Busy households want their floors vacuumed and damp-wiped while they are out. They need a robot vacuum cleaner with a mop that maps the rooms, keeps off stairs, goes under furniture and returns to its dock. Dust must be emptied without turning the robot over. Owners will pick the robot up by its rim.

The buyer makes small household appliances on its own lines, with its own tool shop, and sells through retailers. It can pay for tooling but not for slow assembly.

The existing dock is kept. Its two sprung contacts are 70 mm apart, 47 mm behind the robot's nose, and touch surfaces 8 to 12 mm above the floor. It supplies 19 V and 0.9 A. The robot works indoors at 5 to 40 °C, among hair, grit and spilt water.

| Target | Value |
|---|---|
| Yearly volume | 60,000 |
| Cost to make, without dock | at most €120 |
| Height | at most 90 mm |
| Width, without flexible bristles | at most 380 mm |
| Mass, tank empty | at most 4 kg |
| Suction, highest setting | 2,700 Pa |
| Run per charge, lowest setting | 2 h |
| Floor speed | at least 0.25 m/s |
| Door sill crossed | 8 mm |
| Dust held | at least 0.25 l |
| Water held | at least 0.2 l |
| Sweeping reach past the side | at least 20 mm |
| Push on furniture before it reacts | at most 10 N |
| Standards | IEC 60335-2-2, IEC 62133-2 |

The designer's answer:

## What the floor and the owner ask

Three cases size the machine. On carpet I allow a rolling drag of 15% of the weight: 3.6 kg × 9.81 × 0.15 = 5.3 N. At an 8 mm sill the wheels must lift the body. When the owner picks it up by the rim, about 38 N with water aboard may hang on two points, so I take 20 N each.

Two hours on a charge leaves little power. A four-cell pack of 14.4 V and 2.7 Ah holds 39 Wh, which allows 19 W on the lowest setting.

## Seeing out without a tower

A scanner on the roof sees all round. Its turning head is 13.7 mm high, and above a top face at 78.5 mm it would reach 92 mm, over the limit. The scanner therefore sits inside, behind a dark polycarbonate window that passes infrared. The body stays 80 mm high, but the scanner sees only the front and sides, about 200 degrees, so the robot must turn to map what is behind it.

## Where the bin, blower and water go

The width limit puts the main units in a row: scanner, battery, roller, bin, blower. A rear drawer for the bin would be 153 mm wide. It would take the blower's place and cut through the rim. Instead the bin lifts out through the top by a folding handle, and the rim stays whole. The bin holds about 0.3 l: 0.19 l below its shelf and 0.15 l above, less 0.03 l for the filter.

The tank slides in from behind, under the blower. Its chamber covers about 18,300 mm² and is 14.9 mm high, so it holds 0.27 l. Pumping water through the body would put hoses beside the electronics. A small air pump pressurises the tank instead, and water leaves through three duckbill valves above the pad. Only air crosses the joint.

The tank's underside is 2 mm above the floor. A plain front edge there, 54 mm behind the axle, would meet an 8 mm sill 6 mm too low and catch on it. The tank's floor therefore runs 18 mm further forward, under the bottom cover, and rises to 8.7 mm as a ramp, with the pad behind it.

## Wheels that keep their grip

To climb an 8 mm step unaided, a 70 mm wheel needs a grip of 0.82 (the tangent of arccos 27/35). A 50 mm wheel needs 1.08, more than a soft tyre can be relied on to give. A 70 mm wheel is also about the largest that fits, since its arch ends 0.5 mm under the upper frame's plate.

A rigid axle would lose contact when the nose rides up. Each wheel therefore hangs on a trailing arm, which is also its gearbox, and drops 25 mm. A spring presses the tyre down with an estimated 9 N when the arm is up, and with less as it drops.

- **Need:** with all the weight on two wheels, the step takes 19 N × 22.3 mm = 0.42 N m each.
- **Supply:** a 2.5 W motor at 5,800 rpm gives 4.1 mN m. Through 58:1 at about 70% efficiency that is 0.17 N m; I rate it at 0.16, with a 0.6 N m peak.
- **Push:** 2 × 0.16 / 0.035 = 9.1 N, against 5.3 N of drag.
- **Speed:** 5,800 rpm would give 100 rpm at the wheel; held to 82 rpm on a 35 mm radius, it is 0.30 m/s.
- **Gears:** the peak puts 0.6 / 0.0176 = 34 N on the last mesh. With 4.4 mm of face, module 0.8 and a form factor of 0.3, the acetal pinion sees 32 MPa.

A 688 ball bearing carries each axle beside the wheel.

## Sweeping, beating and drawing in

Two side brushes reach 90 mm from spindles 106 mm off the centreline, which is 25 mm past the body's side. Each has a 1 W motor at 7,000 rpm. Through 39.7:1 at about 70% efficiency it gives about 0.04 N m, or 0.4 N at the bristle tips.

The cost aim decides this gear train. A special one would be simpler, but the brushes share the wheels' pinion and first two gears, so four of each serve one robot. Only the last wheel differs.

The roller is 145 mm long, with two soft blades and two bristle strips. I allow 2 N of carpet drag at 20 mm, or 0.04 N m. Its 12 W motor through 7.4:1 gives 0.06 N m at 1,200 rpm. The roller's deck floats by 5 degrees, so it follows the floor and lifts over sills. A silicone lip joins it to the bin.

The bought brushless blower is rated at 2,700 Pa and 30 W. Foam seals close the path from the filter through the hood to the exhaust.

## A rim that feels and carries

A front half-bumper would leave a moving gap at each side for cords to catch in. The whole ring floats instead. Two sprung plungers push it forward onto two stops, and a tongue in a rear fork keeps it from turning round the body. It moves 3 mm back, or swings 0.69 degrees to either side. A dry PTFE film lets light springs return it.

Four tabs on the ring's lower trim carry the body when it is lifted. Each is 10 mm wide and 2 mm thick and stands in 7.2 mm: 20 N × 7.2 / 6.7 mm³ = 22 MPa, under half the 50 MPa or so at which PC-ABS yields.

## Materials and moulds at 60,000 a year

This volume pays for injection moulds for nearly every plastic piece. Walls are mostly 2 mm, with 0.55 to 1 degree of draft and inner radii of about 1 mm. Where the mould halves shut on each other, edges lean 3.5 degrees.

- Chassis, upper frame, bottom cover, battery hatch and fan hood are flame-retardant PC-ABS, because they surround the battery, boards and blower.
- Arms, gear cases, wheel housings and brush deck are PA6-GF30 for stiffness.
- Bin and tank are polycarbonate; the bin is clear, so the dust can be seen.
- The roller's core and blades have constant sections and are extruded. Foams and the pad are die cut.

Motors, blower, scanner, camera, vision computer, pump, battery, bearings, sensors, filter, valves and screws are bought.

## Leads

The main board lies flat at the front with plugs along its edges. Leads to the rear run beside the bin well. Each wheel's lead joins its arm close to the pivot, so it hardly moves; the roller's lead has slack for the deck. The blower's lead leaves through an arch that closes on the hood's gasket. The main switch cuts the battery off from every drive.

## Building and servicing it

The chassis takes the pump, caster, blower and hood, then the wheel modules, side drives and plungers. The deck goes in from below. Optics, main board, bottom cover and upper frame follow, then the ring and its lower trim. Top panels, battery, roller, brushes, bin and tank come last.

The owner frees the roller by a latched guard and each side brush by one screw. The battery is behind a hatch with two screws.

## Check against the brief

- **Volume:** met by the moulds: at about a minute a shot, 60,000 shots take 1,000 hours a year.
- **Cost:** not costed. Shared gears, brushed motors and a single battery pack serve it. Before release it must be priced against the €120.
- **Quick assembly:** not shown. Fitting the 81 screws and the leads has to be timed; if it is too slow, snaps must replace screws.
- **Height:** met, 80 mm of the 90.
- **Width:** met, 342 mm of the 380.
- **Mass:** met, 3.6 kg of the 4.
- **Suction:** not shown. The blower's rating only equals the 2,700 Pa and leaves nothing for leaks; if the value measured at the floor is lower, a stronger blower is needed.
- **Run time:** to be tested. The lowest setting is estimated at 18 W, and 39 / 18 = 2.2 h. Full power lasts only about 45 minutes. If it falls short, cells of greater capacity must go in, at a price; a second pack has no room.
- **Speed:** met, 0.30 m/s for 0.25.
- **Sill:** missed with the tank fitted. The tank's ramp passes over the sill's edge with 0.7 mm to spare, but the wheel springs are too weak: a nose on the sill sets the tank's rear on the floor and leaves the tyres only 2 × 9 = 18 N of the 38 N. Before release they must be stronger. Their force has to be worked out from the robot's balance, because springs that outdo the load on the wheels would lift the body and its pad. The tyres' grip on the way up, and the hold of the pad's front edge on the sill, are to be tested. Dry and going forward, to be tested.
- **Dust and water:** met, about 0.3 l for 0.25 and 0.27 l for 0.2.
- **Side reach:** met, 25 mm for 20.
- **Push on furniture:** to be tested; estimated at 5 N in front and 8 N at the side.
- **Dock:** met. The plates are 70 mm apart, 47 mm behind the nose and 9.5 mm above the floor. Charging takes 16.8 V × 0.8 A = 13 W of the dock's 17 W.
- **Mapping and return to the dock:** to be tested, with the software.
- **Lifting by the rim:** met at the tabs for a steady grip at both sides, 22 MPa of about 50; a snatched or one-handed lift and the trim screws' hold are to be tested.
- **Standards, and work at 5 to 40 °C among hair, grit and water:** to be tested.

Keeping off stairs is to be tested going forward, and missed in reverse. All four cliff sensors are ahead of the axle, so when reversing near stairs the robot relies on its map. The wheel-drop switches trip only after about 22 mm. A robot that falls downstairs can hurt someone, so before release it must have cliff sensors at the rear too. Their place has to be worked out: the tank covers nearly all of the underside there, and the sealed fan hood stands over much of it, so they need a view down past the tank and leads that let no air into the hood. They add their price and may take a little of the tank's room, and that they stop it in time is to be tested. The model does not yet have these rear sensors or the stronger wheel springs.

design.py (build123d, millimetres) builds the pieces and their assembly, and ends with product, the parts list, where each made piece names the folder of its shop programs. Its other words: bodies: what moves as one, the first standing still; joins: how the copies of a body hold; joints: a tree, each at 0 in the pose drawn; stops: copies that meet at the end of a range; couples: gears, screws, belts and cables; followers: pushed along until they touch; rolls: how it runs on the floor; springs: their two ends; cables: drawn only; order: each copy with the way it comes from, and how far; show: about six seconds of the product at work; along: threaded on before the wire is fixed; bends: pressed aside as the other moves; limbs: a latch, tab or flap that bends as part of its piece; yearly: how many are made in a year; spec: the ratings, loads, sizes and flows of such a product; drives: what moves each axis. Part 1 of 4:

FILE: design.py
"""Round robot vacuum cleaner with mop tank. x is forward, y left, z up; the origin is on the floor under the centre."""
import math
from functools import cache

from build123d import *
from build123d import SkipClean


WALL, DRAFT, RIB_DRAFT, PLAY = 2.0, 1.0, 0.55, 0.3
COVE, SHUT_OFF = WALL / 2, 3.5  # the radius of inside corners, and the lean of edges along which the mould's halves shut on each other
ADD, CUT, KEEP = Mode.ADD, Mode.SUBTRACT, Mode.INTERSECT
SIDES = {"left": 1, "right": -1}
PILOT, CLEAR, HEAD_ROOM = 2.3, 3.2, 6.6  # for 2.9 thread-forming screws
SMALL_PILOT, SMALL_CLEAR = 1.75, 2.4  # for 2.2 thread-forming screws
DIRECTOR, MELT = (0.9, 0.5), 0.38  # ultrasonic welds: width and height of the energy director, and its section, which spreads over the wall

# Side ring: the floating bumper
BODY_R, HEIGHT = 171, 80
SKIRT_FRONT, SKIRT_REAR, RAMP_FRONT, RAMP_REAR, TRIM_T = 15, 23.5, -52, -70, 2
RING_FOOT = SKIRT_FRONT + TRIM_T
RING_IN, BACKING_IN, MOUTH_R, MOUTH_Z = 167.4, 166.9, 168.7, 76
WINDOW_Z, WINDOW_H, WINDOW_HALF, WINDOW_T = 45.5, 53, 69.5, 1.8
FLAT_ANGLE, FLAT_HALF = 15.5, 10  # the window has a flat on each side of the nose: its middle, and half its angle
LASER_SLOT, CAMERA_SLOT = (55, 58, 69), (10, 40, 53)  # half angle, bottom, top
PANE, PANE_Z, PANE_EAR = (22, 12), 47, 3
DOT_Z, DOT_HALF, DOT_COLUMNS = 50.4, 50.4, 67
DOT_ROWS = {0: 3.0, 4.5: 3.0, 9: 2.7, 13: 2.3, 16.8: 2.0}  # height from the middle row: diameter
VENT_COLUMNS, VENT_PULL, SLIDE_SEAM = (47, 64), 215, 26.5
BUMP, BOSS_R, BOSS_IN, BOSS_W, BOSS_TOP = 3, 165.6, 163, 5.2, 33
STOP_ANGLE, TAB_ANGLES, TAB_W, TAB_IN, TONGUE_IN, FORK_OUT = 135, (80, -80, 102, -102), 10, 156, 162, 167
STRIKER_ANGLE, STRIKER_IN, STRIKER_SPAN = 27, 162.9, (-26, -9.5)  # the faces that press the bump switches
SWAY, SWAY_BACK = 0.69, 2  # a push from the side swings the ring about its tongue by SWAY degrees, as the stops wedge it back
PLUNGER_X, PLUNGER_Y, PLUNGER_D, PLUNGER_L, PLUNGER_FLANGE, PLUNGER_OUT = 166.4, 12, 7.4, 16, 10, 0.4
LIP_IN, LIP_UNDER, LIP_TOP = 155, 74.4, 76.1
SPOT_FACE_R, SPOT_FACE_DEEP = 2.4, 0.6  # the trim's screws over the tank are sunk, so that their heads clear it

# Top face
TOP_Z, PANEL_Z, PANEL_R, SEAM_X, SEAM = 78.5, 76.5, 161.5, 37, 0.6
U_X, U_OUT, U_IN, LID_SEAM_X = -30, 94.5, 84.5, -76.5
HANDLE_END, STRIP_END, HANDLE_X, HANDLE_Z = -15.5, -11.2, -18.3, 74.9
FINGER_X, FINGER_D = -119, 43
KEY_X, KEY_D, KEY_DISH, KEY_LINE, LAMP_R, LAMP_D = 80.3, 37, 26, 18, 23.2, 6.4
KEY_AXIS_Z, KEY_STEM, KEY_ROCK, KEY_PIN, STUD_D, STUD_L, STUD_TOP = 74.9, 13, 4.5, 3, 3, 4, 75.9
LAMPS = [(KEY_X + LAMP_R, 0), (KEY_X, LAMP_R), (KEY_X, -LAMP_R)]
FRONT_HOOKS, REAR_HOOKS, HOOK_W, HOOK_REACH, HOOK_RAMP = [(55, 108), (116, 80)], [(25, 101), (-55, 112), (-110, 88)], 8, 8, 0.45

# Chassis, upper frame and bottom cover
CHASSIS_R, CHASSIS_WALL, BELLY_Z, COVER_Z, UNDER_Z, FLOOR_Z, STUB_Z, STEP_X = 160, 3.4, 10, 13, 22, 25.5, 15, -53.5
WALL_END, FLOOR_COVE = 73, 1.3  # the angle at which the outer wall ends, and the radius at the roots of the walls
LEDGE_Z, LEDGE_TOP, PLATE_Z, PLATE_R, FRAME_RIB_Z, TRAY_Z, TRAY_TOP, FRAME_POST_Z = 72, 74.2, 73.4, 151.3, 69, 66.7, 69.7, 71
FRAME_POSTS = [(-68, 128), (-68, -128), (-124, 72), (83, 116), (83, -116), (117, 34), (117, -34)]
BELLY_SCREWS = [(-44, 112), (-44, -112), (-35, 0), (79, 102), (79, -102), (134, 54), (134, -54)]
NOSE_X, NOSE_R, NOSE_SLOPE = 150, 163, 30  # the ramp under the nose: where it starts, its radius there, its angle
CLIFF_R, CLIFF_ANGLES, CLIFF_Z, CLIFF_SIZE, CLIFF_SOCKET = 151, (12, -12, 54, -54), 15, (8, 18, 6.8), (4.4, 6, 5.7)
CONTACT_X, CONTACT_Y, CONTACT_SIZE, CONTACT_T, CONTACT_TAB, CHARGE_HOLE = 124, 35, (20, 18), 0.5, 6, (128, 33)
SWITCH_AT, SPEAKER_AT, PUMP_AT, TANK_MAGNET, BIN_MAGNET = (84, 74), (77, -72), (-104, 72), (-66, 114), (-40, 68.9)
REEDS = [(BIN_MAGNET[0] - 8, 87), (TANK_MAGNET[0] - 6, TANK_MAGNET[1])]  # each magnet points at one end of its reed switch

# Battery, boards and optics
BATTERY_X, BATTERY, BATTERY_HEAD, WELL_TOP, HATCH_SCREWS = 85, (37.5, 68, 37.5), (14, 6), 52.5, [(88, 49), (88, -49)]
SOCKET_X, SOCKET_Y, SOCKET, BLADE_PITCH = BATTERY_X - 2.5, (BATTERY[1] + BATTERY_HEAD[1]) / 2, (11, 4.6, 5), 4  # the head stands off centre, so the pack fits one way only
BOARD_X, BOARD_Z, BOARD_SIZE, BOARD_T, BOARD_HOLES = 85, 56, (44, 188), 1.6, [(-11, 50), (11, 45), (-11, -50), (11, -45)]
KEY_BOARD_Z, KEY_BOARD_SIZE, KEY_BOARD_HOLES = 68.6, (54, 68), [(-18, 24), (18, -24), (-18, -24), (18, 24)]
PLUGS = {  # the main board's sockets: the edge that each stands on, and its place along that edge
    "battery": ("rear", 75), "blower": ("rear", 36.5), "tail": ("rear", 16), "keys": ("rear", -6), "vision": ("rear", -20), "roller": ("rear", -33), "speaker": ("rear", -66), "charge": ("front", 24), "laser": ("front", -24),
    **{f"{name} {what}": place for name, side in SIDES.items() for what, place in (("wheel", (name, -10)), ("cliff", (name, 9)), ("brush", ("front", side * 77)), ("sensors", ("front", side * 42.5)))},
}
EDGES = {"front": 0, "left": 90, "rear": 180, "right": 270}
VISION_AT, VISION_SIZE, SHIELD_T, HOLD_DOWN_Y = (51.2, 10), (68, 30), 2.4, 2
SINK_SIZE, SINK_BASE, SINK_FINS, FIN_T = (56, 12, 28), 3.5, 12, 2
LASER_X, BRACKET_Z, BRACKET_POSTS, CAMERA_X, DOCK_EYE_Y = 128, 38, [(140, 27), (140, -27)], 154, 22
LASER_SCREWS, CAMERA_SCREWS = [(14, 14), (-14, -14)], [(0, 7.5), (0, -7.5)]
BUMP_SWITCH_AT, SWITCH_PEGS = (155.5, 9.2), (-3.25, 3.25)  # square to the window's flat
LEVER_FREE, LEVER_SET, LEVER_END = 18, 13, -1  # a switch trips at 6 degrees; the bumper at rest holds its levers at LEVER_SET

# Gears: module, pinion teeth, wheel teeth
STAGE_1, STAGE_2, STAGE_3, SIDE_STAGE = (0.5, 12, 44), (0.6, 12, 52), (0.8, 12, 44), (0.8, 12, 30)
ROLLER_STAGE_1, ROLLER_STAGE_2, SHIFT, BACKLASH = (0.8, 12, 48), (0.8, 14, 26), 0.3, 0.15
CASE_H, COVER_T, PIN_D, PIN_GRIP, SHAFT_D, SQUARE = 12.4, 2.5, 2, 0.02, 8, 5.6
LOW_GEAR, HIGH_GEAR, BIG_PIN = (2.6, 7.4), (8.0, 11.6), 3
LOW_WHEEL = (LOW_GEAR[0] + 0.4, LOW_GEAR[1] - 0.8)
PIN_SEAT, PINION_H, LEAD_IN = (0.8, LOW_WHEEL[0] - 0.1), 4, 0.5  # a pin is pressed to the floor of its seat, a pinion flush with its shaft's end


def centres(stage):
    return stage[0] * (stage[1] + stage[2]) / 2


def ratio(*stages):
    return math.prod(wheel / pinion for _, pinion, wheel in stages)


def polar(r, angle, x=0, y=0):
    return x + r * math.cos(math.radians(angle)), y + r * math.sin(math.radians(angle))


def lean(height, draft=RIB_DRAFT):
    return height * math.tan(math.radians(draft))


PIN_1 = centres(STAGE_1)
PIN_2 = PIN_1 + centres(STAGE_2)

# Drive wheels
WHEEL_R, RIM_R, WHEEL_W, TRACK, TREAD_BLOCKS = 35, 30, 17, 235, 20
ARM_L, ARM_Y, PIVOT_Z, ARM_DROP = PIN_2 + centres(STAGE_3), 127, 30, 26
ARM_TILT = math.degrees(math.asin((WHEEL_R - PIVOT_Z) / ARM_L))
PIVOT_X = polar(ARM_L, ARM_TILT)[0]
ARM_SHAPE, ARM_SCREWS, ARM_DOWELS = [(0, 15), (ARM_L, 22)], [(18.5, 14.2), (18.5, -14.2), (ARM_L + 22.5, 0)], [(43, 17.3), (43, -17.3)]
SLEEVE_R, SLEEVE_L, SLEEVE_PLAY, LEVER_W, LEVER_L, SPRING_Z, ANCHOR_X = 14.2, 26, 0.15, 9, 33.7, 67.5, 2.7
SLEEVE_COVE = 0.7  # at the sleeve's root: the motor's rounded edge and the cradle's chamfer clear it
LEVER_LEAN = ARM_DROP / 2  # the lever swings as far behind the upright as it stands before it
EYE_X = PIVOT_X + lean(SPRING_Z - PIVOT_Z, LEVER_LEAN)
EYE_D, EYE_TAB, LOOP_REACH, LOOP_SAG = 2, 4.4, 2.2, 0.3  # each loop of the spring passes through an eye in a tab
LEVER_Y = ARM_Y + CASE_H + COVER_T / 2
BAY_REAR, BAY_FRONT, BAY_IN, BAY_OUT, ROOF_Z = -37, 71.5, 107, 144.3, WHEEL_R + 22
ROOF_STEP, LOW_ROOF = 26, 54
BAY_SCREWS = [(-44, 134), (30, 101.2), (78, 126)]
LIFT_SWITCH_AT = (39.6, 133.1)  # behind the lever: it trips at 23 of the 26 degrees, with the wheel 22 down

# Side brushes
BRUSH_X, BRUSH_Y, BRUSH_R, BRUSH_ANGLE, SLEEVE_END, TUFT_Z, TUFT_W = 103.5, 106, 90, -16, 36, 6, 19
HUB_R, HUB_HALF, HUB_FLANGE, HUB_SEAT_Z, TUFT_D, TUFT_ROOT = 6, 2.4, (9.5, 0.9), 8.3, 3.2, 8
SIDE_L, SIDE_ANGLE = PIN_2 + centres(SIDE_STAGE), 110
SIDE_SHAPE, SIDE_SCREWS, SIDE_DOWELS = [(0, 14.5), (PIN_2, 19.2), (SIDE_L, 15.2)], [(4, 17.5), (4, -17.5), (42, 20.5)], [(-11, 0), (19.5, 14.2)]

# Roller and its floating deck
ROLLER_X, ROLLER_R, ROLLER_L, SPIGOT_L, ROLLER_Y, CORE_R, CORE_BORE = 10, 20, 145, 5, -66.5, 11, 9
DECK_X, DECK_Z, DECK_FOOT, DECK_FLOAT, TONGUE_Y, GEARBOX_Y, GEARBOX_TILT = 68, 18.8, 8, 5, 52, -72.5, 38
CHAMBER, IDLE_Y, THROAT, THROAT_TOP, GUARD_HOOK_Y = 21.7, ROLLER_Y + ROLLER_L + SPIGOT_L + 0.5, (-11.2, 3, -34, 34), 46, (-30, 30)
BRISTLE_R, MOUTH_HALF, SKID_Y, SKID_T, SKID_TOP = 20.6, 17.3, (-50, 0, 60), 2.4, 10.5  # the bristles bend by 0.6 on the floor
THROAT_SQUEEZE = 1.5  # the bin presses the throat seal's lip down by this with the deck at its lowest
ROLLER_PIN = centres(ROLLER_STAGE_1)
GEARBOX_L = ROLLER_PIN + centres(ROLLER_STAGE_2)
GEARBOX_SHAPE, GEARBOX_SCREWS, GEARBOX_DOWELS = [(0, 14.5), (ROLLER_PIN, 22.8), (GEARBOX_L, 14)], [(7, 19.5), (7, -19.5), (GEARBOX_L + 14.5, 0)], [(-8, 8), (-8, -8)]

# Caster
CASTER_X, CASTER_R, TRAIL, CASTER_WHEEL_R, CASTER_WHEEL_W, STEM_D, STEM_FOOT, SOCKET_Z = 128, 16.5, 7.5, 8.5, 11, 4, 19, (24, 34.5)
THRUST_D, THRUST_H = 6, 0.4  # the land on which the fork turns under its washer

# Bin, filter and blower
BIN_REAR, BIN_STEP, BIN_FRONT, BIN_HALF, BIN_NOSE, SHELF_Z, RIM_Z = -74, -21.5, 12, 76.5, 55, 54, 70
HINGE_X, HINGE_Z, HINGE_Y, CATCH_X, CATCH_W, FLAP_PEGS = 15, 67, 34, -50, 12, [(6.2, 25), (6.2, 0), (6.2, -25)]
DETENT_Y, DETENT_W, DETENT_T, DETENT_REACH, DETENT_BARB, DETENT_RAMP, DETENT_WINDOW = 75.6, 8.6, 1.8, 17, 1, 0.7, 3  # together they hold the bin down with about 15 N
FILTER_Z, FILTER, HOOD_X, HOOD_ROOF, HOOD_TOP, HOOD_WALL, PARTITION_Y, EXHAUST = 45, (104, 26, 14), -78.2, 61.4, 64, 2.6, -58, (202, 229)
FILTER_GRIP, GASKET_T, GASKET_GAP, SEAL_T = 0.25, 2, 1.4, 4  # foam is squeezed by 30 per cent
HOOD_FOOT = FLOOR_Z + GASKET_GAP
BLOWER_AT, BLOWER_Z, BLOWER_H, SNOUT = (-117, -12), 35, 18, (14, 33)
BLOWER_LUGS = [polar(38, a, *BLOWER_AT) for a in (60, 130, 235)]
HOOD_POSTS, FOAM_AT = [(-92, 46), (-136, 38), (-88, -86)], (143, 217.2)

# Water tank
TANK_Z, TANK_TOP, TANK_FRONT, TANK_RAMP, NOTCH_HALF, NOTCH_X = 2, 21.5, -54.3, (-71, 14), 33, -152
SILL_X, SILL_Z, SILL_HALF = -36, (8.7, 9.7), 156  # the ramp that runs forward from the tank's floor, under the bottom cover: its front edge, and half its width
CATCH_SPAN, CATCH_Z, CATCH_RIBS = (-88, -61.3), (5, 18), (241.2, 243.3, 245.3)
TANK_WALL, TONGUE_T, WET_HALF, FILL_AT, DRIPS, TANK_TONGUE_Y = 2.6, 2.6, 95, (-110, -50), [(-80, 60), (-80, 0), (-80, -60)], 55
HANGER_X, HANGER_Y, HANGER_W, HANGER_TOE, HANGER_Z, TANK_PLAY = -114, 101.5, 6, 7, 16.4, 0.1
VALVE_D, VALVE_FLANGE = 3.4, (5, 0.8)
PAD_T, TAPE_T, TAPE_W, TAPE_AT, TAPE_L, EDGE_TAPE_L = 2, 0.5, 20, (-118, 70), 70, 304  # the pad is squeezed by 0.5 between the tapes and the floor, which gives about 5 N
LATCH_Y, LATCH_Z, LATCH_TRAVEL, LATCH_SPRING_X, SPRING_L, SPRING_D = 140, (13.3, 17.9), 2.5, -77, 19, 5
SPRING_RIB_T, SPRING_PEG_H, SPRING_PEG_L = 2.4, 3.4, 14  # each button's spring sits on a rib, over a peg


# ---------------------------------------------------------------- sketches and features
def rect(x0, x1, y0, y1, r=0):
    with BuildSketch() as s, Locations(((x0 + x1) / 2, (y0 + y1) / 2)):
        RectangleRounded(abs(x1 - x0), abs(y1 - y0), r) if r else Rectangle(abs(x1 - x0), abs(y1 - y0))
    return s.sketch


def pad(x, y, length, width, r=0):
    return rect(x - length / 2, x + length / 2, y - width / 2, y + width / 2, r)


def discs(d, *places):
    with BuildSketch() as s, Locations(*(places or [(0, 0)])):
        Circle(d / 2)
    return s.sketch


def poly(*points, r=0):
    turning = sum(a[0] * b[1] - a[1] * b[0] for a, b in zip(points, points[1:] + points[:1]))
    with BuildSketch() as s:
        Polygon(*(points if turning > 0 else points[::-1]), align=None)
        if r:
            fillet(s.vertices(), r)
    return s.sketch


def sector(r0, r1, a0, a1):
    with BuildSketch() as s:
        with BuildLine():
            inner, outer = CenterArc((0, 0), r0, a0, a1 - a0), CenterArc((0, 0), r1, a0, a1 - a0)
            Line(inner @ 0, outer @ 0)
            Line(inner @ 1, outer @ 1)
        make_face()
    return s.sketch


def belt(circles, grow=0):
    """The outline round circles (x, radius) that lie in a row."""
    row = [(x, r + grow) for x, r in circles]
    slants = [math.degrees(math.acos((a[1] - b[1]) / (b[0] - a[0]))) for a, b in zip(row, row[1:])]
    with BuildSketch() as s:
        with BuildLine():
            CenterArc((row[0][0], 0), row[0][1], slants[0], 360 - 2 * slants[0])
            CenterArc((row[-1][0], 0), row[-1][1], -slants[-1], 2 * slants[-1])
            for way in (1, -1):
                for a, b, slant in zip(row, row[1:], slants):
                    Line(polar(a[1], way * slant, a[0]), polar(b[1], way * slant, b[0]))
                for (x, r), before, after in zip(row[1:], slants, slants[1:]):
                    CenterArc((x, 0), r, way * after, way * (before - after))
        make_face()
    return s.sketch


def u_shape(r, front):
    """The bin's outline: a half circle with straight sides."""
    with BuildSketch() as s:
        with BuildLine():
            bow = CenterArc((U_X, 0), r, 90, 180)
            Polyline(bow @ 1, (front, -r), (front, r), bow @ 0)
        make_face()
    return s.sketch


def teeth(stage, wheel):
    """20 degree involute teeth. A pinion has a tooth on +x, a wheel a gap."""
    m, z, shift = stage[0], stage[2 if wheel else 1], -SHIFT if wheel else SHIFT
    pressure = math.radians(20)
    pitch = m * z / 2
    base, tip, root = pitch * math.cos(pressure), pitch + m * (0.95 + shift), pitch - m * (1.25 - shift)
    involute = lambda a: math.tan(a) - a
    half = lambda r: math.degrees((math.pi / 2 + 2 * shift * math.tan(pressure) - BACKLASH / 2) / z + involute(pressure) - involute(math.acos(min(base / r, 1))))
    foot, middle = max(base, root), wheel * 180 / z
    with BuildLine() as tooth:
        for way in (1, -1):
            ThreePointArc(*(polar(r, middle + way * half(r)) for r in (foot, (foot + tip) / 2, tip)))
            if foot > root:
                Line(*(polar(r, middle + way * half(r)) for r in (root, foot)))
        Line(polar(tip, middle - half(tip)), polar(tip, middle + half(tip)))
        Line(polar(root, middle + half(root)), polar(root, middle + 360 / z - half(root)))
    return Face(Wire([edge.rotate(Axis.Z, k * 360 / z) for k in range(z) for edge in tooth.edges()]))


def prism(sketch, z0, z1, draft=0.0, plane=Plane.XY):
    """The sketch drawn from z0 to z1; with draft it narrows toward z1."""
    solids = []
    for face in (f for s in (sketch if isinstance(sketch, list) else [sketch]) for f in s.faces()):
        solid = Solid.extrude(Pos(Z=z0) * face, (0, 0, z1 - z0))
        if draft:
            flanks = [f for f in solid.faces() if abs(f.normal_at().Z) < 0.5]
            solid = solid.draft(flanks, Plane((0, 0, z0), z_dir=(0, 0, 1 if z1 > z0 else -1)), draft)
        solids.append(plane.location * solid)
    return solids


def rise(sketch, z0, z1, draft=0.0, mode=ADD, plane=Plane.XY):
    add(prism(sketch, z0, z1, draft, plane), mode=mode)


def sink(sketch, z0, z1, draft=0.0, plane=Plane.XY):
    rise(sketch, z0, z1, draft, CUT, plane)


def across(sketch, y0, y1, mode=ADD):
    """A sketch in x and z, drawn along y."""
    rise(sketch, -y0, -y1, 0, mode, Plane.XZ)


def rounded(sketch, mouth, end, draft, r):
    """The sketch drawn from mouth to end, with the edges at that end rounded: a pocket's tool, or the outside of a cup."""
    return [solid.fillet(r, solid.edges().group_by(Axis.Z)[-1 if end > mouth else 0]) for solid in prism(sketch, mouth, end, draft)]


def roots(part, z, way=1):
    """The edges along which walls stand on a floor at z, or with way -1 hang from a roof there."""
    floors = [f for f in part.faces().filter_by(Axis.Z) if abs(f.center().Z - z) < 0.001 and way * f.normal_at().Z > 0]
    walls = {edge for f in part.faces() if way * (f.center().Z - z) > 0.001 for edge in f.edges()}
    return ShapeList(edge for f in floors for edge in f.edges() if edge in walls)


def turned(*points, mode=ADD):
    """A profile in radius and z, turned about z."""
    revolve(Plane.XZ * poly(*points), Axis.Z, mode=mode)


def lead_in(d, places, z, way, size=LEAD_IN):
    """Chamfers the mouths of holes that run from z along way."""
    sink(discs(d + 2 * size, *places), z, z + way * size, 45)


def square_socket(size, mouth, floor, r=1):
    way = math.copysign(LEAD_IN, floor - mouth)
    sink(pad(0, 0, size, size, r), mouth, floor, RIB_DRAFT)
    sink(pad(0, 0, size + 2 * LEAD_IN, size + 2 * LEAD_IN, r + LEAD_IN), mouth, mouth + 1.2 * way, 45)


def posts(places, top):
    """Hollow screw posts on the chassis floor, cored from below."""
    rise(discs(8.6, *places), FLOOR_Z, top, RIB_DRAFT)
    if top > FLOOR_Z + 11:
        sink(discs(5.2, *places), UNDER_Z, top - 10, RIB_DRAFT)
    sink(discs(PILOT, *places), top, max(top - 10, UNDER_Z))


def hook(place, reach, width, thick, barb, ramp=0, taper=RIB_DRAFT):
    """A snap hook that rises from its place along z, with its barb toward x; with a ramp behind the barb, a firm pull frees it."""
    tip, slope = reach + ramp + 2.5, lean(reach)
    side = poly((-thick, 0), (0, 0), (slope, reach - ramp / 7), (barb, reach + ramp), (barb, reach + ramp + 0.4), (-0.3, tip), (lean(tip) - thick, tip))
    blade = prism(side, -width, width, plane=Plane.XZ)[0] & prism(pad(0, 0, 20, width), 0, tip, taper)[0]
    return place * blade.solid()


def ribs(*lines, thick=2):
    """Ribs (x0, x1, y0, y1) that run along x or along y on the left side, and their mirror images."""
    return [rect(x0 - thick / 2, x1 + thick / 2, side * (y0 - thick / 2), side * (y1 + thick / 2)) for x0, x1, y0, y1 in lines for side in (1, -1)]


def both(places):
    return [(x, side * y) for x, y in places for side in (1, -1)]


def both_sides(sketch):
    return [sketch, sketch.mirror(Plane.XZ)]


def flat_at(place, points):
    return [tuple((place * Pos(*p)).position)[:2] for p in points]


def mirrored(part, plane=Plane.XZ):
    with BuildPart() as p:
        add(part)
        mirror(about=plane, mode=Mode.REPLACE)
    return p.part


# ---------------------------------------------------------------- where the gear trains lie
def arm_place(side):
    return Plane((PIVOT_X, side * ARM_Y, PIVOT_Z), (-PIVOT_X, 0, WHEEL_R - PIVOT_Z), (0, side, 0)).location


def side_place(side):
    return Pos(BRUSH_X, side * BRUSH_Y, FLOOR_Z) * Rot(Z=side * SIDE_ANGLE) * Pos(-SIDE_L, 0)


def bump_switch_place(side):
    return Rot(Z=side * FLAT_ANGLE) * Pos(BUMP_SWITCH_AT[0], side * BUMP_SWITCH_AT[1], FLOOR_Z + 2.9) * Rot(X=90 + 90 * side) * Rot(Z=-90)


def lift_switch_place(side):
    return Plane((LIFT_SWITCH_AT[0], side * LIFT_SWITCH_AT[1], LOW_ROOF + WALL + 2.9), (0, side, 0), (0, 0, -side)).location


def socket_place(name):
    """The middle of a socket's mouth, on the main board; x points out of it."""
    edge, along = PLUGS[name]
    x, y = polar(1, EDGES[edge])
    return Pos(x * BOARD_SIZE[0] / 2 + abs(y) * along, y * BOARD_SIZE[1] / 2 + abs(x) * along) * Rot(Z=EDGES[edge])


def cliff_place(angle):
    return Rot(Z=angle) * Pos(CLIFF_R, 0)


ROLLER_MOTOR_AT = polar(GEARBOX_L, GEARBOX_TILT, ROLLER_X, ROLLER_R)
GEARBOX = Plane((ROLLER_MOTOR_AT[0], GEARBOX_Y, ROLLER_MOTOR_AT[1]), (ROLLER_X - ROLLER_MOTOR_AT[0], 0, ROLLER_R - ROLLER_MOTOR_AT[1]), (0, -1, 0)).location
ROLLER = Plane((ROLLER_X, ROLLER_Y, ROLLER_R), GEARBOX.x_axis.direction, (0, 1, 0)).location
FOAM = Rot(Z=FOAM_AT[1]) * Pos(FOAM_AT[0], 0)


# ---------------------------------------------------------------- bumper: side ring, trims and window
# The ring slides on a dry film of PTFE, brushed on the frame's ledge, the two stops, the fork and the plungers' tips
def ring_r(z):
    return BODY_R - lean(z - RING_FOOT)


def under_skirt(lift, low=0):
    """All that lies below the ring's stepped lower edge, raised by lift."""
    far = BODY_R + 60
    return poly((-far, low), (far, low), (far, SKIRT_FRONT + lift), (RAMP_FRONT, SKIRT_FRONT + lift), (RAMP_REAR, SKIRT_REAR + lift), (-far, SKIRT_REAR + lift))


def window_plan(depth):
    """The circle with the window's two flats, depth under the face."""
    flat = polar(BODY_R, FLAT_HALF)[0] - depth
    return discs(2 * (BODY_R - depth)) - both_sides(Rot(Z=FLAT_ANGLE) * rect(flat, BODY_R, -60, 60))


def window_blank(grow, depth):
    """The window's band with its round ends, from depth under the ring's face outward."""
    r = WINDOW_H / 2 + grow
    last = WINDOW_HALF - math.degrees(WINDOW_H / 2 / BODY_R)
    with BuildPart() as p:
        rise(sector(BODY_R - 10, BODY_R + 4, -last, last), WINDOW_Z - r, WINDOW_Z + r)
        for side in (1, -1):
            end = Plane((0, 0, WINDOW_Z), (*polar(1, side * last + 90), 0), (*polar(1, side * last), 0))
            rise(discs(2 * r) & rect(0, side * 2 * r, -2 * r, 2 * r), BODY_R - 10, BODY_R + 4, plane=end)
        rise(window_plan(depth), RING_FOOT, HEIGHT, RIB_DRAFT, CUT)
    return p.part


def column_angle(column):
    return 180 - DOT_HALF + column * 2 * DOT_HALF / (DOT_COLUMNS - 1)


@cache
def dimple(d):
    rim = [(*polar(0.52 * d + 0.15, 22.5 + 45 * k), 0.1) for k in range(8)]
    facets = [[rim[k], rim[k - 1], (0, 0, -0.3 * d)] for k in range(8)]
    return Solid(Shell([Face(Wire.make_polygon(corners)) for corners in (rim, *facets)]))


def ring_dots():
    """Dimples over the rear; those before the exhaust go through along the slide that forms them."""
    dots, pull = [], Vector(*polar(1, VENT_PULL))
    for column in range(DOT_COLUMNS):
        angle = column_angle(column)
        for dz in sorted({way * dz for dz in DOT_ROWS for way in (1, -1)}):
            d, z = DOT_ROWS[abs(dz)], DOT_Z + dz
            spot = Vector(*polar(ring_r(z), angle), z)
            if VENT_COLUMNS[0] <= column <= VENT_COLUMNS[1] and abs(dz) <= (4.5 if column in VENT_COLUMNS else 9):
                dots.append(Solid.make_cylinder(d / 2, 6, Plane(spot + pull, z_dir=-pull)))
            else:
                dots.append(Plane(spot, (0, 0, 1), (*polar(1, angle), 0)).location * dimple(d))
    return dots


BOSS_ANGLES = (0, 30, -30, *TAB_ANGLES, STOP_ANGLE, -STOP_ANGLE, 180)  # the last is the tongue
RING_SCREWS = [polar(BOSS_R, a) for a in BOSS_ANGLES]


@cache
def make_side_ring():
    with BuildPart() as p:
        turned((RING_IN, RING_FOOT), (BODY_R, RING_FOOT), (ring_r(HEIGHT), HEIGHT), (MOUTH_R + 0.05, HEIGHT), (MOUTH_R, MOUTH_Z), (RING_IN + lean(MOUTH_Z - RING_FOOT), MOUTH_Z))
        fillet(p.edges().group_by(Axis.Z)[-1].sort_by(SortBy.RADIUS)[-1], 0.9)
        rise(sector(BOSS_IN, BODY_R - 1.5, -WINDOW_HALF - 3, WINDOW_HALF + 3) - window_plan(BODY_R - BACKING_IN), RING_FOOT, LIP_UNDER - 0.6, RIB_DRAFT)  # backing of the window
        rise([Rot(Z=a) * rect(TONGUE_IN if a == 180 else BOSS_IN, BODY_R - 2.4, -BOSS_W / 2, BOSS_W / 2) for a in BOSS_ANGLES], RING_FOOT, BOSS_TOP, RIB_DRAFT)
        rise(both_sides(Rot(Z=STRIKER_ANGLE) * rect(STRIKER_IN, BACKING_IN, *STRIKER_SPAN)), RING_FOOT, BOSS_TOP, RIB_DRAFT)
        sink(discs(SMALL_PILOT, *RING_SCREWS), RING_FOOT, BOSS_TOP)
        sink(discs(SMALL_CLEAR, *[spot for spot in RING_SCREWS if spot[0] > RAMP_FRONT]), BOSS_TOP, SKIRT_FRONT + 7, RIB_DRAFT)
        across(under_skirt(TRIM_T), -BODY_R - 1, BODY_R + 1, CUT)
        add(window_blank(0.15, WINDOW_T), mode=CUT)
        for half, low, high in (LASER_SLOT, CAMERA_SLOT):
            sink(sector(BOSS_IN, BODY_R, -half, half), low, high)
        corner = polar(BOSS_IN, CAMERA_SLOT[0])
        sink(poly(corner, polar(BODY_R, 0), polar(7, VENT_PULL - 179, *corner)), *CAMERA_SLOT[1:])  # this end slants with the slide that forms it
        fields = prism([sector(CHASSIS_R, BODY_R + 1, column_angle(k - 0.5), column_angle(k + 2.5)) for k in range(0, DOT_COLUMNS, 6)], 0, HEIGHT + 1)
        with SkipClean():
            add(p.part.intersect(Compound(fields)), clean=False)  # divides the dotted face into fields of three columns
            add(ring_dots(), mode=CUT, clean=False)
    return p.part


@cache
def make_window():
    with BuildPart() as p:
        add(window_blank(0, WINDOW_T))
        rise(window_plan(0), RING_FOOT, HEIGHT, RIB_DRAFT, KEEP)
        sink(pad(0, PANE_Z, PANE[0] + 0.1, PANE[1] + 0.1, 3), BOSS_IN, BODY_R + 1, plane=Plane.YZ)
    return p.part


def window_shell(outer, inner):
    """The layer between two depths under the window's face."""
    return prism(window_plan(outer), RING_FOOT, HEIGHT, RIB_DRAFT)[0] - prism(window_plan(inner), RING_FOOT, HEIGHT, RIB_DRAFT)[0]


@cache
def make_camera_pane():  # lies flush in the window, with two ears behind it
    with BuildPart() as p:
        rise(pad(0, PANE_Z, *PANE, 3), BOSS_IN, BODY_R, plane=Plane.YZ)
        add(window_shell(0, WINDOW_T), mode=KEEP)
        ears = prism([pad(side * PANE[0] / 2, PANE_Z, 2 * PANE_EAR, PANE[1] - 6, 1) for side in (1, -1)], BOSS_IN, BODY_R, plane=Plane.YZ)
        add([ear & window_shell(WINDOW_T, WINDOW_T + 1.2) for ear in ears])
    return p.part


@cache
def make_plunger():  # keeps its spring in the chassis, and slides on the ring
    with BuildPart() as p:
        rise(discs(PLUNGER_D), 0, PLUNGER_L, RIB_DRAFT)
        fillet(p.edges().group_by(Axis.Z)[-1], 1.8)
        rise(pad(0, 0, PLUNGER_FLANGE, PLUNGER_D + 0.1, 0.5), 0, WALL)
        sink(discs(SPRING_D + 0.5), 0, PLUNGER_L - WALL, RIB_DRAFT)
    return p.part


@cache
def make_top_trim():
    rim, flat = MOUTH_R - 0.1, PANEL_R + BUMP
    with BuildPart() as p:
        with BuildSketch(Plane.XZ):
            with BuildLine():
                Polyline((flat, LIP_TOP), (LIP_IN, LIP_TOP), (LIP_IN, LIP_UNDER), (flat + 1.2, LIP_UNDER), (rim - 1.2, MOUTH_Z), (rim, MOUTH_Z), (rim - 0.05, HEIGHT - 0.6), (rim - 0.7, HEIGHT - 0.6))
                RadiusArc((rim - 0.7, HEIGHT - 0.6), (flat, LIP_TOP), 6)
            make_face()
        revolve(axis=Axis.Z)
    return p.part


@cache
def make_lower_trim():
    with BuildPart() as p:
        rise(discs(2 * BODY_R) - discs(2 * (BOSS_IN + 0.2)), SKIRT_FRONT, SKIRT_REAR + TRIM_T)
        across(under_skirt(TRIM_T) - under_skirt(0, -1), -BODY_R - 1, BODY_R + 1, KEEP)
        rise([Rot(Z=a) * rect(TAB_IN, BOSS_R, -TAB_W / 2, TAB_W / 2, 1.5) for a in TAB_ANGLES], SKIRT_FRONT, RING_FOOT)  # carry the body when the robot is lifted by its sides
        sink(discs(SMALL_CLEAR, *RING_SCREWS), 0, BOSS_TOP)
        spot_face = rect(TAB_IN, BOSS_R + SPOT_FACE_R, -SPOT_FACE_R, SPOT_FACE_R, 2)  # open to the inner edge
        sink([Rot(Z=a) * spot_face for a in BOSS_ANGLES if polar(BOSS_R, a)[0] < RAMP_REAR], SKIRT_REAR, SKIRT_REAR + SPOT_FACE_DEEP, DRAFT)
    return p.part


# ---------------------------------------------------------------- top face
def hook_places(places):
    return [Pos(x, y, PANEL_Z) * Rot(Z=math.copysign(90, y)) * Rot(X=180) for x, y in both(places)]


def panel_disc():
    with BuildPart() as p:
        rise(discs(2 * PANEL_R), PANEL_Z, TOP_Z)
        fillet(p.edges().group_by(Axis.Z)[-1], 1.3)
    return p.part


@cache
def make_front_panel():
    with BuildPart() as p:
        add(panel_disc())
        sink(rect(-BODY_R, SEAM_X + SEAM / 2, -BODY_R, BODY_R), PANEL_Z, TOP_Z)
        sink([discs(KEY_D + PLAY, (KEY_X, 0)), discs(LAMP_D + 0.2, *LAMPS)], PANEL_Z, TOP_Z)
        add([hook(place, HOOK_REACH, HOOK_W, 1.2, 0.7, HOOK_RAMP) for place in hook_places(FRONT_HOOKS)])
    return p.part


@cache
def make_rear_panel():
    with BuildPart() as p:
        add(panel_disc())
        sink([rect(SEAM_X - SEAM / 2, BODY_R, -BODY_R, BODY_R), u_shape(U_OUT + SEAM / 2, BODY_R)], PANEL_Z, TOP_Z)
        add([hook(place, HOOK_REACH, HOOK_W, 1.2, 0.7, HOOK_RAMP) for place in hook_places(REAR_HOOKS)])
    return p.part


@cache
def make_control_key():
    r, dish, skirt, studs = KEY_D / 2 - 0.15, KEY_DISH / 2, KEY_AXIS_Z - KEY_PIN / 2, [(KEY_STEM, 0), (-KEY_STEM, 0)]
    with BuildPart() as p:
        turned((0, TOP_Z - 0.7), (dish - 1, TOP_Z - 0.7), (dish + 1.8, TOP_Z), (r - 0.5, TOP_Z), (r - 0.15, TOP_Z - 0.4), (r, KEY_AXIS_Z), (r, skirt - 0.2), (r - 1.6, skirt - 0.2), (r - 1.7, PANEL_Z), (dish + 1.8, PANEL_Z), (dish - 1, STUD_TOP), (0, STUD_TOP))
        sink(pad(0, 0, 0.6, KEY_LINE), TOP_Z, TOP_Z - 1)
        for way in (1, -1):  # trunnions
            across(discs(KEY_PIN, (0, KEY_AXIS_Z)), way * (r - 1), way * (r + 1.6))
        rise(discs(STUD_D + 2, *studs), PANEL_Z, STUD_TOP - 1.4)  # cups for the studs
        sink(discs(STUD_D - 0.4, *studs), STUD_TOP - 1.4, STUD_TOP)
        rise(discs(2.6, *((x, -5.5) for x, _ in studs)), PANEL_Z, KEY_BOARD_Z + BOARD_T + lean(KEY_STEM + 1.2, KEY_ROCK), DRAFT)  # posts that stop the key on its board
    return p.part


@cache
def make_key_stud():  # stands 0.2 over a key switch and gives 0.5 of overtravel
    with BuildPart() as p:
        rise(discs(STUD_D), 0, STUD_L)
    return p.part


@cache
def make_lamp_lens():
    with BuildPart() as p:
        turned((0, LEDGE_Z), (1.7, LEDGE_Z), (1.78, PLATE_Z + 0.2), (1.78, PANEL_Z), (LAMP_D / 2, PANEL_Z), (LAMP_D / 2, TOP_Z - 0.3), (LAMP_D / 2 - 0.3, TOP_Z), (0, TOP_Z))
    return p.part


@cache
def make_upper_frame():
    pocket = u_shape(U_OUT + PLAY, SEAM_X + PLAY)
    hooks = both(FRONT_HOOKS + REAR_HOOKS)
    bosses = [(KEY_X + x, y) for x, y in KEY_BOARD_HOLES]
    rim = lambda off: math.sqrt((PLATE_R - 1.5) ** 2 - off * off)
    with BuildPart() as p:
        turned((0, PLATE_Z), (PLATE_R - 2.4, PLATE_Z), (PLATE_R - 2.3, LEDGE_Z), (CHASSIS_R, LEDGE_Z), (CHASSIS_R, LEDGE_TOP), (PLATE_R, LEDGE_TOP), (PLATE_R - 0.1, PANEL_Z), (0, PANEL_Z))
        rise(u_shape(U_OUT + 3.3, SEAM_X + 3.3), PLATE_Z, TRAY_Z, DRAFT)
        rise(ribs(*((SEAM_X + 3, rim(y), y, y) for y in (44, 66, 92)), *((x, x, 44, rim(x)) for x in (70, 96, 130))), PLATE_Z, FRAME_RIB_Z, DRAFT)
        rise(ribs(*((-rim(y), U_X - math.sqrt((U_OUT + 2) ** 2 - y * y), y, y) for y in (12, 36, 58)), (-rim(101), -36, 101, 101), (-90, -90, 78, rim(90)), (-36, -36, 97, rim(36))), PLATE_Z, FRAME_RIB_Z, DRAFT)
        rise(discs(3.4, (VISION_AT[0] + 0.2, HOLD_DOWN_Y)), PLATE_Z, FLOOR_Z + VISION_SIZE[1] + 0.2, DRAFT)  # keeps the vision board in its slots
        sink(pocket, PANEL_Z, TRAY_TOP, RIB_DRAFT)
        sink(rect(BIN_REAR - 2.4, BIN_STEP + 1, -BIN_HALF - 3.2, BIN_HALF + 3.2, 2) + rect(BIN_STEP, HINGE_X + 3.4, -BIN_NOSE - 0.4, BIN_NOSE + 0.4), TRAY_Z, TRAY_TOP, -DRAFT)
        rise(discs(10.4, *FRAME_POSTS), PLATE_Z, FRAME_POST_Z)
        sink(discs(HEAD_ROOM, *FRAME_POSTS), PANEL_Z, FRAME_POST_Z + WALL, DRAFT)
        sink(discs(CLEAR, *FRAME_POSTS), PANEL_Z, FRAME_POST_Z)
        rise([rect(x - HOOK_W / 2, x + HOOK_W / 2, y + math.copysign(0.15, y), y + math.copysign(1.9, y)) for x, y in hooks], PLATE_Z, PANEL_Z - HOOK_REACH + 0.05, RIB_DRAFT)
        sink([rect(x - HOOK_W / 2 - 0.2, x + HOOK_W / 2 + 0.2, y + math.copysign(0.15, y), y - math.copysign(2, y)) for x, y in hooks], PLATE_Z, PANEL_Z, -RIB_DRAFT)
        rise(discs(KEY_D + 5.2, (KEY_X, 0)), PLATE_Z, LEDGE_Z)
        sink(discs(KEY_D + PLAY + 0.2, (KEY_X, 0)), PANEL_Z, LEDGE_Z, RIB_DRAFT)
        sink(pad(KEY_X, 0, KEY_D + 1.4, 4), PANEL_Z, LEDGE_Z, RIB_DRAFT)  # room for the vestige of the key's gate
        sink(discs(3.7, *LAMPS), PANEL_Z, PLATE_Z)
        sink(pad(KEY_X, 0, KEY_PIN + 0.2, KEY_D + 3.4), PANEL_Z, KEY_AXIS_Z - KEY_PIN / 2 - 0.05)
        rise(discs(5, *bosses), PLATE_Z, KEY_BOARD_Z + BOARD_T, DRAFT)
        sink(discs(SMALL_PILOT, *bosses), KEY_BOARD_Z, PANEL_Z)
    return p.part


# ---------------------------------------------------------------- dust bin
def bin_outline(inset):
    return rect(BIN_REAR + inset, BIN_STEP - inset, inset - BIN_HALF, BIN_HALF - inset, 5 - inset) + rect(BIN_STEP - 10, BIN_FRONT - inset, inset - BIN_NOSE, BIN_NOSE - inset, 5 - inset)


def filter_outline(grow):
    return pad(0, FILTER_Z, FILTER[0] + 2 * grow, FILTER[1] + 2 * grow)


DETENTS = [Pos(CATCH_X, side * DETENT_Y, FLOOR_Z) * Rot(Z=-90 * side) for side in (1, -1)]
BEAD = [(DETENT_Y - dy, FLOOR_Z + DETENT_REACH + dz) for dy, dz in ((0.2, -0.1), (2, 1.6), (2, -6.5), (0.2, -3))]

@cache
def make_bin():
    corner = BIN_STEP - 0.4 - lean(COVE, DRAFT)
    with BuildPart() as step_cove:  # under the shelf, where the nose leaves the front wall
        across(rect(corner - COVE, corner + COVE, SHELF_Z - COVE, SHELF_Z) - discs(2 * COVE, (corner + COVE, SHELF_Z - COVE)), 1 - BIN_NOSE, BIN_NOSE - 1)
    with BuildPart() as p:
        rise(bin_outline(0), RIM_Z, SHELF_Z, DRAFT)
        add(rounded(rect(BIN_REAR + lean(RIM_Z - SHELF_Z, DRAFT), BIN_STEP - 0.4, 2 - BIN_HALF, BIN_HALF - 2, 5), SHELF_Z, FLOOR_Z, DRAFT, WALL + COVE))
        add(step_cove.part)
        add(rounded(bin_outline(WALL + 0.3), RIM_Z, SHELF_Z + WALL, DRAFT, COVE), mode=CUT)
        add(rounded(rect(BIN_REAR + WALL + 0.6, BIN_STEP - 0.6 - WALL, 2 + WALL - BIN_HALF, BIN_HALF - 2 - WALL, 3), SHELF_Z + WALL + COVE, FLOOR_Z + WALL, DRAFT, COVE), mode=CUT)
        rise(filter_outline(3), BIN_REAR, BIN_REAR + 1.5, plane=Plane.YZ)  # flat seat of the filter's flange
        sink(filter_outline(-FILTER_GRIP), BIN_REAR, BIN_REAR + 4, plane=Plane.YZ)
        sink(rect(*THROAT, 2), SHELF_Z, SHELF_Z + WALL)
        rise(discs(2.4, *FLAP_PEGS), SHELF_Z + WALL, SHELF_Z + WALL + 2.5)
        rise(Pos(*BIN_MAGNET) * (rect(-6.4, 6.4, -1.4, 3.8) - rect(-5.05, 5.05, -0.02, 4)), FLOOR_Z + WALL, FLOOR_Z + WALL + COVE + 7, RIB_DRAFT)  # pocket for the magnet
        rise(Pos(*BIN_MAGNET) * rect(-0.6, 0.6, -0.5, 3.8), FLOOR_Z + WALL, FLOOR_Z + WALL + COVE, RIB_DRAFT)  # carries it above the cove
        for side in (1, -1):
            across(discs(5.6, (HINGE_X, HINGE_Z)) + rect(BIN_FRONT - 1, HINGE_X, HINGE_Z - 2.8, HINGE_Z + 2.8), side * (HINGE_Y - 3.2), side * (HINGE_Y - 0.2))
            rise(poly(*((side * y, z) for y, z in BEAD)), CATCH_X - DETENT_W / 2 - 1, CATCH_X + DETENT_W / 2 + 1, plane=Plane.YZ)  # bead for the detent
        across(discs(PIN_D + 0.2, (HINGE_X, HINGE_Z)), -HINGE_Y, HINGE_Y, CUT)
        sink(bin_outline(1.1), RIM_Z, RIM_Z - GASKET_GAP)  # land for the lid's gasket; the lip round it stops the lid
    return p.part


@cache
def make_lid_gasket():
    with BuildPart() as p:
        rise(bin_outline(1.25) - bin_outline(4.5), RIM_Z - GASKET_T, RIM_Z)
    return p.part


@cache
def make_inlet_flap():
    with BuildPart() as p:
        rise(rect(THROAT[0] - 2, BIN_FRONT - 2.6 - COVE, THROAT[2] - 2, THROAT[3] + 2, 2), SHELF_Z + WALL, SHELF_Z + WALL + 0.5)
        sink(discs(2.5, *FLAP_PEGS), SHELF_Z, RIM_Z)
    return p.part


CATCHES = [Pos(CATCH_X, side * (BIN_HALF + 0.4), RIM_Z) * Rot(Z=-90 * side) * Rot(X=180) for side in (1, -1)]
CATCH_REACH, CATCH_BARB = RIM_Z - SHELF_Z + 0.15, 1.4


def finger_dish():
    r, deep = FINGER_D / 2 - 0.3, PANEL_Z - RIM_Z - WALL - 0.05
    ball = (r * r + deep * deep) / (2 * deep)
    return Pos(FINGER_X, 0, PANEL_Z - deep + ball) * Solid.make_sphere(ball, angle2=-30)


@cache
def make_bin_lid():
    front, base = SEAM_X - SEAM / 2, RIM_Z + WALL
    wall = WALL - lean(PANEL_Z - base, DRAFT)
    with BuildSketch() as bays:  # between the ribs and the wall round the dish
        add(u_shape(U_IN - SEAM / 2 - wall, front - wall))
        add([pad(LID_SEAM_X, 0, 2.2, 2 * U_IN), *(pad(x, 0, 1.2, 2 * U_IN) for x in (-36, 0)), rect(LID_SEAM_X, front, -0.6, 0.6), discs(FINGER_D + 3.4, (FINGER_X, 0))], mode=CUT)
        fillet(bays.vertices(), 1.2)
    with BuildPart() as hollow:  # under the finger dish
        rise(discs(FINGER_D - 0.4, (FINGER_X, 0)) & u_shape(U_IN - 2.4, front), RIM_Z, PANEL_Z - 2.2, DRAFT)
        add(Pos(Z=-WALL - 0.1) * finger_dish(), mode=CUT)
    with BuildPart() as p:
        rise(u_shape(U_OUT - SEAM / 2, front), base, RIM_Z, -DRAFT)
        rise(u_shape(U_IN - SEAM / 2, front), base, PANEL_Z, DRAFT)
        fillet(roots(p.part, base), COVE)
        rise(both_sides(rect(STRIP_END, front, U_IN - 1, U_OUT - SEAM / 2)), base, PANEL_Z, DRAFT)
        add(finger_dish(), mode=CUT)
        add(rounded(bays.sketch, PANEL_Z, base, DRAFT, 0.9), mode=CUT)
        add(hollow.part, mode=CUT)
        for side in (1, -1):
            rise(rect(STRIP_END + 0.1, front - 0.1, side * (U_IN - 0.1), side * (U_OUT - SEAM / 2 - 0.1)), PANEL_Z, TOP_Z, DRAFT)
            add(rounded(rect(STRIP_END + WALL, front - WALL, side * (U_IN + 1), side * (U_OUT - 2.3), 1.5 * COVE), RIM_Z, PANEL_Z - 0.2, DRAFT, COVE), mode=CUT)
            sink(pad(HANDLE_X, side * (U_IN - 1.3), BIG_PIN + 0.2, 3), PANEL_Z, HANDLE_Z - BIG_PIN / 2 - 0.1)  # seats of the handle's pins
            sink(rect(HANDLE_X - 1.8, HANDLE_X + 4.2, side * U_IN, side * U_OUT), RIM_Z, base + COVE)  # lets the handle's nose swing by, so that its back stops on the strip
            across(discs(5.6, (HINGE_X, HINGE_Z)) + rect(HINGE_X - 2.8, HINGE_X + 2.8, HINGE_Z, RIM_Z), side * HINGE_Y, side * (HINGE_Y + 3))
        across(discs(PIN_D - PIN_GRIP, (HINGE_X, HINGE_Z)), -HINGE_Y - 3, HINGE_Y + 3, CUT)
        add([hook(place, CATCH_REACH, CATCH_W, 1.8, CATCH_BARB) for place in CATCHES])
    return p.part


def with_directors(piece, track, wall, z, way):
    """A piece as it is moulded, before its wall is welded at z. track gives the seam at a width."""
    floor = z - way * MELT / wall
    with BuildPart() as p:
        add(piece)
        sink(track(wall + 0.1), z, floor)
        rise(track(DIRECTOR[0]), floor, z + way * DIRECTOR[1], 28)
    return p.part


def bin_lid_blank():
    front, middle = SEAM_X - SEAM / 2 - WALL / 2, U_IN - SEAM / 2 - WALL / 2
    gaps = [pad(HANDLE_X, 0, 6, 2 * U_OUT), pad(FINGER_X, 0, FINGER_D, FINGER_D + 1), pad(LID_SEAM_X, 0, 2, 2 * U_OUT)]
    return with_directors(make_bin_lid(), lambda w: u_shape(middle + w / 2, front + w / 2) - u_shape(middle - w / 2, front - w / 2) - gaps, WALL - 0.1, PANEL_Z, 1)


def locating_ribs(*windows):  # they stand inside the lid's wall and place a panel for welding
    inset = SEAM / 2 + WALL + PLAY / 2
    band = u_shape(U_IN - inset, SEAM_X - inset) - u_shape(U_IN - inset - 1.1, SEAM_X - inset - 1.1)
    rise([band & piece for window in windows for piece in both_sides(window)], PANEL_Z, PANEL_Z - 1.5, RIB_DRAFT)


@cache
def make_lid_panel():
    with BuildPart() as p:
        rise(u_shape(U_IN - SEAM / 2, SEAM_X - SEAM / 2) & rect(LID_SEAM_X + SEAM / 2, BODY_R, -BODY_R, BODY_R), PANEL_Z, TOP_Z)
        chamfer(p.edges().group_by(Axis.Z)[-1], 0.2)
        locating_ribs(rect(LID_SEAM_X + 3, -58, 60, U_IN), rect(20, SEAM_X - 5, 65, U_IN), rect(SEAM_X - 5, SEAM_X, 65, U_IN - 5))
    return p.part


@cache
def make_finger_panel():
    with BuildPart() as p:
        rise((u_shape(U_IN - SEAM / 2, SEAM_X) & rect(-BODY_R, LID_SEAM_X - SEAM / 2, -BODY_R, BODY_R)) - discs(FINGER_D, (FINGER_X, 0)), PANEL_Z, TOP_Z)
        chamfer(p.edges().group_by(Axis.Z)[-1], 0.2)
        locating_ribs(rect(FINGER_X, LID_SEAM_X - 5, 30, U_IN))
        rise(pad(LID_SEAM_X - 1.7 - PLAY / 2, 0, 1.1, 40), PANEL_Z, PANEL_Z - 1.5, RIB_DRAFT)  # stands behind the lid's cross rib
    return p.part


@cache
def make_handle():
    outer, inner, nose = U_OUT - SEAM / 2, U_IN + SEAM / 2, HANDLE_END - HANDLE_X
    with BuildPart() as p:
        band = u_shape(outer, HANDLE_END) - u_shape(inner, 0)
        rise(band, HANDLE_Z, TOP_Z, DRAFT)
        rise(band, HANDLE_Z, HANDLE_Z - nose)
        sink(u_shape(inner + 0.3, 0), HANDLE_Z - nose, HANDLE_Z - nose + 0.5, 45)  # clears the cove at the foot of the lid's wall
        across(rect(HANDLE_X, 0, RIM_Z, HANDLE_Z) - discs(2 * nose, (HANDLE_X, HANDLE_Z)), -U_OUT, U_OUT, CUT)
        add(rounded(u_shape(outer - 1.8, HANDLE_X - 3) - u_shape(inner + 1.8, 0), HANDLE_Z - nose, PANEL_Z, DRAFT, COVE), mode=CUT)
        across(discs(BIG_PIN - PIN_GRIP, (HANDLE_X, HANDLE_Z)), -U_OUT, U_OUT, CUT)
    return p.part


# ---------------------------------------------------------------- water tank and pad
def tank_outline(inset):
    notch = poly((NOTCH_X + inset, NOTCH_HALF - 8 + inset), (-BODY_R - 6, NOTCH_HALF + 5 + inset), (-BODY_R - 6, -NOTCH_HALF - 5 - inset), (NOTCH_X + inset, 8 - NOTCH_HALF - inset))
    with BuildSketch() as s:
        Circle(BODY_R - inset)
        add([rect(TANK_FRONT - inset, BODY_R, -BODY_R, BODY_R), notch], mode=CUT)
        fillet([v for v in s.vertices() if abs(v.Y) > NOTCH_HALF - 12], max(3.2 - inset, 1.5))
    return s.sketch


def water_chamber(inset):
    return tank_outline(TANK_WALL + inset) & rect(-BODY_R, 0, inset - WET_HALF, WET_HALF - inset)


def over_tank_ramp(drop):
    slope = (TANK_TOP - TANK_RAMP[1]) / (TANK_FRONT - TANK_RAMP[0])
    return poly((TANK_RAMP[0] - 4, TANK_TOP - drop + 4 * slope), (TANK_FRONT + 4, TANK_RAMP[1] - drop - 4 * slope), (TANK_FRONT + 4, TANK_TOP + 4))


def latch_outline(grow):
    """The release button, seen along y: round at the rear, and falling toward its front."""
    (rear, front), (low, high) = CATCH_SPAN, CATCH_Z
    r, small = (high - low) / 2, 4.6
    with BuildSketch() as s:
        with BuildLine():
            back = CenterArc((rear + r, low + r), r + grow, 90, 180)
            crown = CenterArc((front - 12, low + r), r + grow, 75, 15)
            nose = CenterArc((front - small, low + small), small + grow, -90, 165)
            Line(back @ 0, crown @ 1)
            Line(crown @ 0, nose @ 1)
            Line(nose @ 0, back @ 1)
        make_face()
    return s.sketch


LATCH_SEAT_Y, LATCH_MID = 148, sum(CATCH_Z) / 2


def hanger_way(side, rear):  # lets a hanger through the tank's top and front wall, beside the water
    return prism(rect(rear, TANK_FRONT + 1, side * (HANGER_Y - HANGER_W / 2 - 0.6), side * (HANGER_Y + HANGER_W / 2 + 0.6)), TANK_TOP, HANGER_Z - 0.6, SHUT_OFF)[0]


def latch_notch(side, front):  # lets a button's arm out through the tank's front wall, and stops it
    top = LATCH_Z[1] + PLAY
    return prism(rect(TANK_FRONT - 4, front, side * (LATCH_Y - 4.6), side * (LATCH_Y + WALL)), top, TANK_Z, -SHUT_OFF)[0]


@cache
def make_tank_shell():
    foot, ceiling = TANK_Z + WALL, TANK_TOP - TANK_WALL
    with BuildPart() as room:
        rise(tank_outline(TANK_WALL), foot, ceiling, DRAFT)
        sink(both_sides(rect(-BODY_R, 0, WET_HALF, WET_HALF + WALL)), ceiling, foot, RIB_DRAFT)  # ends of the water chamber
        fillet(room.edges().group_by(Axis.Z)[-1], COVE)
        for side in (1, -1):
            across(over_tank_ramp(WALL), side * (LATCH_SEAT_Y - WALL), side * BODY_R, CUT)
            sink(pad(LATCH_SPRING_X, side * (LATCH_SEAT_Y - SPRING_L - 0.8), 12, 1.6), ceiling, foot, RIB_DRAFT)  # spring seat
        sink(discs(26, FILL_AT), ceiling, ceiling - WALL)
        sink(discs(3, *((x, y) for x in (-90, -125) for y in (-20, 20, 60))), ceiling, foot, RIB_DRAFT)  # props
        sink(discs(8.4, TANK_MAGNET) - discs(6.1, TANK_MAGNET), ceiling, ceiling - 3)
    with BuildPart() as p:
        rise(tank_outline(0), foot, TANK_TOP, DRAFT)
        fillet(p.edges().group_by(Axis.Z)[-1], 0.8)
        for side in (1, -1):
            across(over_tank_ramp(0), side * LATCH_SEAT_Y, side * BODY_R, CUT)
            rise(rect(TANK_FRONT - 2, TANK_FRONT + 20, side * TANK_TONGUE_Y - 10, side * TANK_TONGUE_Y + 10, 1.5), TANK_TOP - TONGUE_T, TANK_TOP)
        add(room.part, mode=CUT)
        for side in (1, -1):
            across(latch_outline(0.25), side * LATCH_Y, side * BODY_R, CUT)
            add([latch_notch(side, TANK_FRONT + 2), hanger_way(side, HANGER_X - PLAY - 0.1)], mode=CUT)
        sink(discs(22, FILL_AT), TANK_TOP, TANK_TOP - 2.6)
        sink([discs(13, FILL_AT), discs(VALVE_D - 0.1, PUMP_AT)], TANK_TOP, foot)  # filler and air inlet
        sink(discs(VALVE_FLANGE[0] + 0.1, PUMP_AT), TANK_TOP, TANK_TOP - VALVE_FLANGE[1])
    return p.part


def tank_shell_blank():
    def track(w):
        ends = [tank_outline(TANK_WALL / 2) & end for end in both_sides(pad(0, WET_HALF + WALL / 2, 2 * BODY_R, w))]
        return tank_outline(max(TANK_WALL - w, 0) / 2) - tank_outline((TANK_WALL + w) / 2) + ends - both_sides(rect(CATCH_SPAN[0], 0, LATCH_Y - 6, BODY_R))

    return with_directors(make_tank_shell(), track, TANK_WALL, TANK_Z + WALL, -1)


@cache
def make_tank_base():
    with BuildPart() as p:
        rise(tank_outline(0), TANK_Z, TANK_Z + WALL)
        chamfer(p.edges().group_by(Axis.Z)[0], 0.7)
        across(poly((TANK_FRONT - 0.7, TANK_Z), (SILL_X, SILL_Z[0]), (SILL_X, SILL_Z[1]), (SILL_X - 2.5, SILL_Z[1]), (TANK_FRONT, TANK_Z + WALL), (TANK_FRONT - 1.7, TANK_Z + 1)), -SILL_HALF, SILL_HALF)  # rides up a sill of 8
        rise(water_chamber(0.25) - water_chamber(1.45), TANK_Z + WALL, TANK_Z + WALL + 1.5)  # locates the shell and traps the flash of the weld
        rise(both_sides(rect(CATCH_SPAN[0] + 6, CATCH_SPAN[1] - 6, LATCH_Y - LATCH_TRAVEL - 1.4, LATCH_Y - LATCH_TRAVEL)), TANK_Z + WALL, CATCH_Z[0] + 2)  # stops of the buttons
        rise(both_sides(pad(LATCH_SPRING_X + 3, LATCH_Y + 2.5, 1.4, 11)), TANK_Z + WALL, CATCH_Z[0] - 0.15)
        sink(discs(VALVE_D - 0.1, *DRIPS), TANK_Z, TANK_Z + WALL)  # seats of the outlet valves
    return p.part
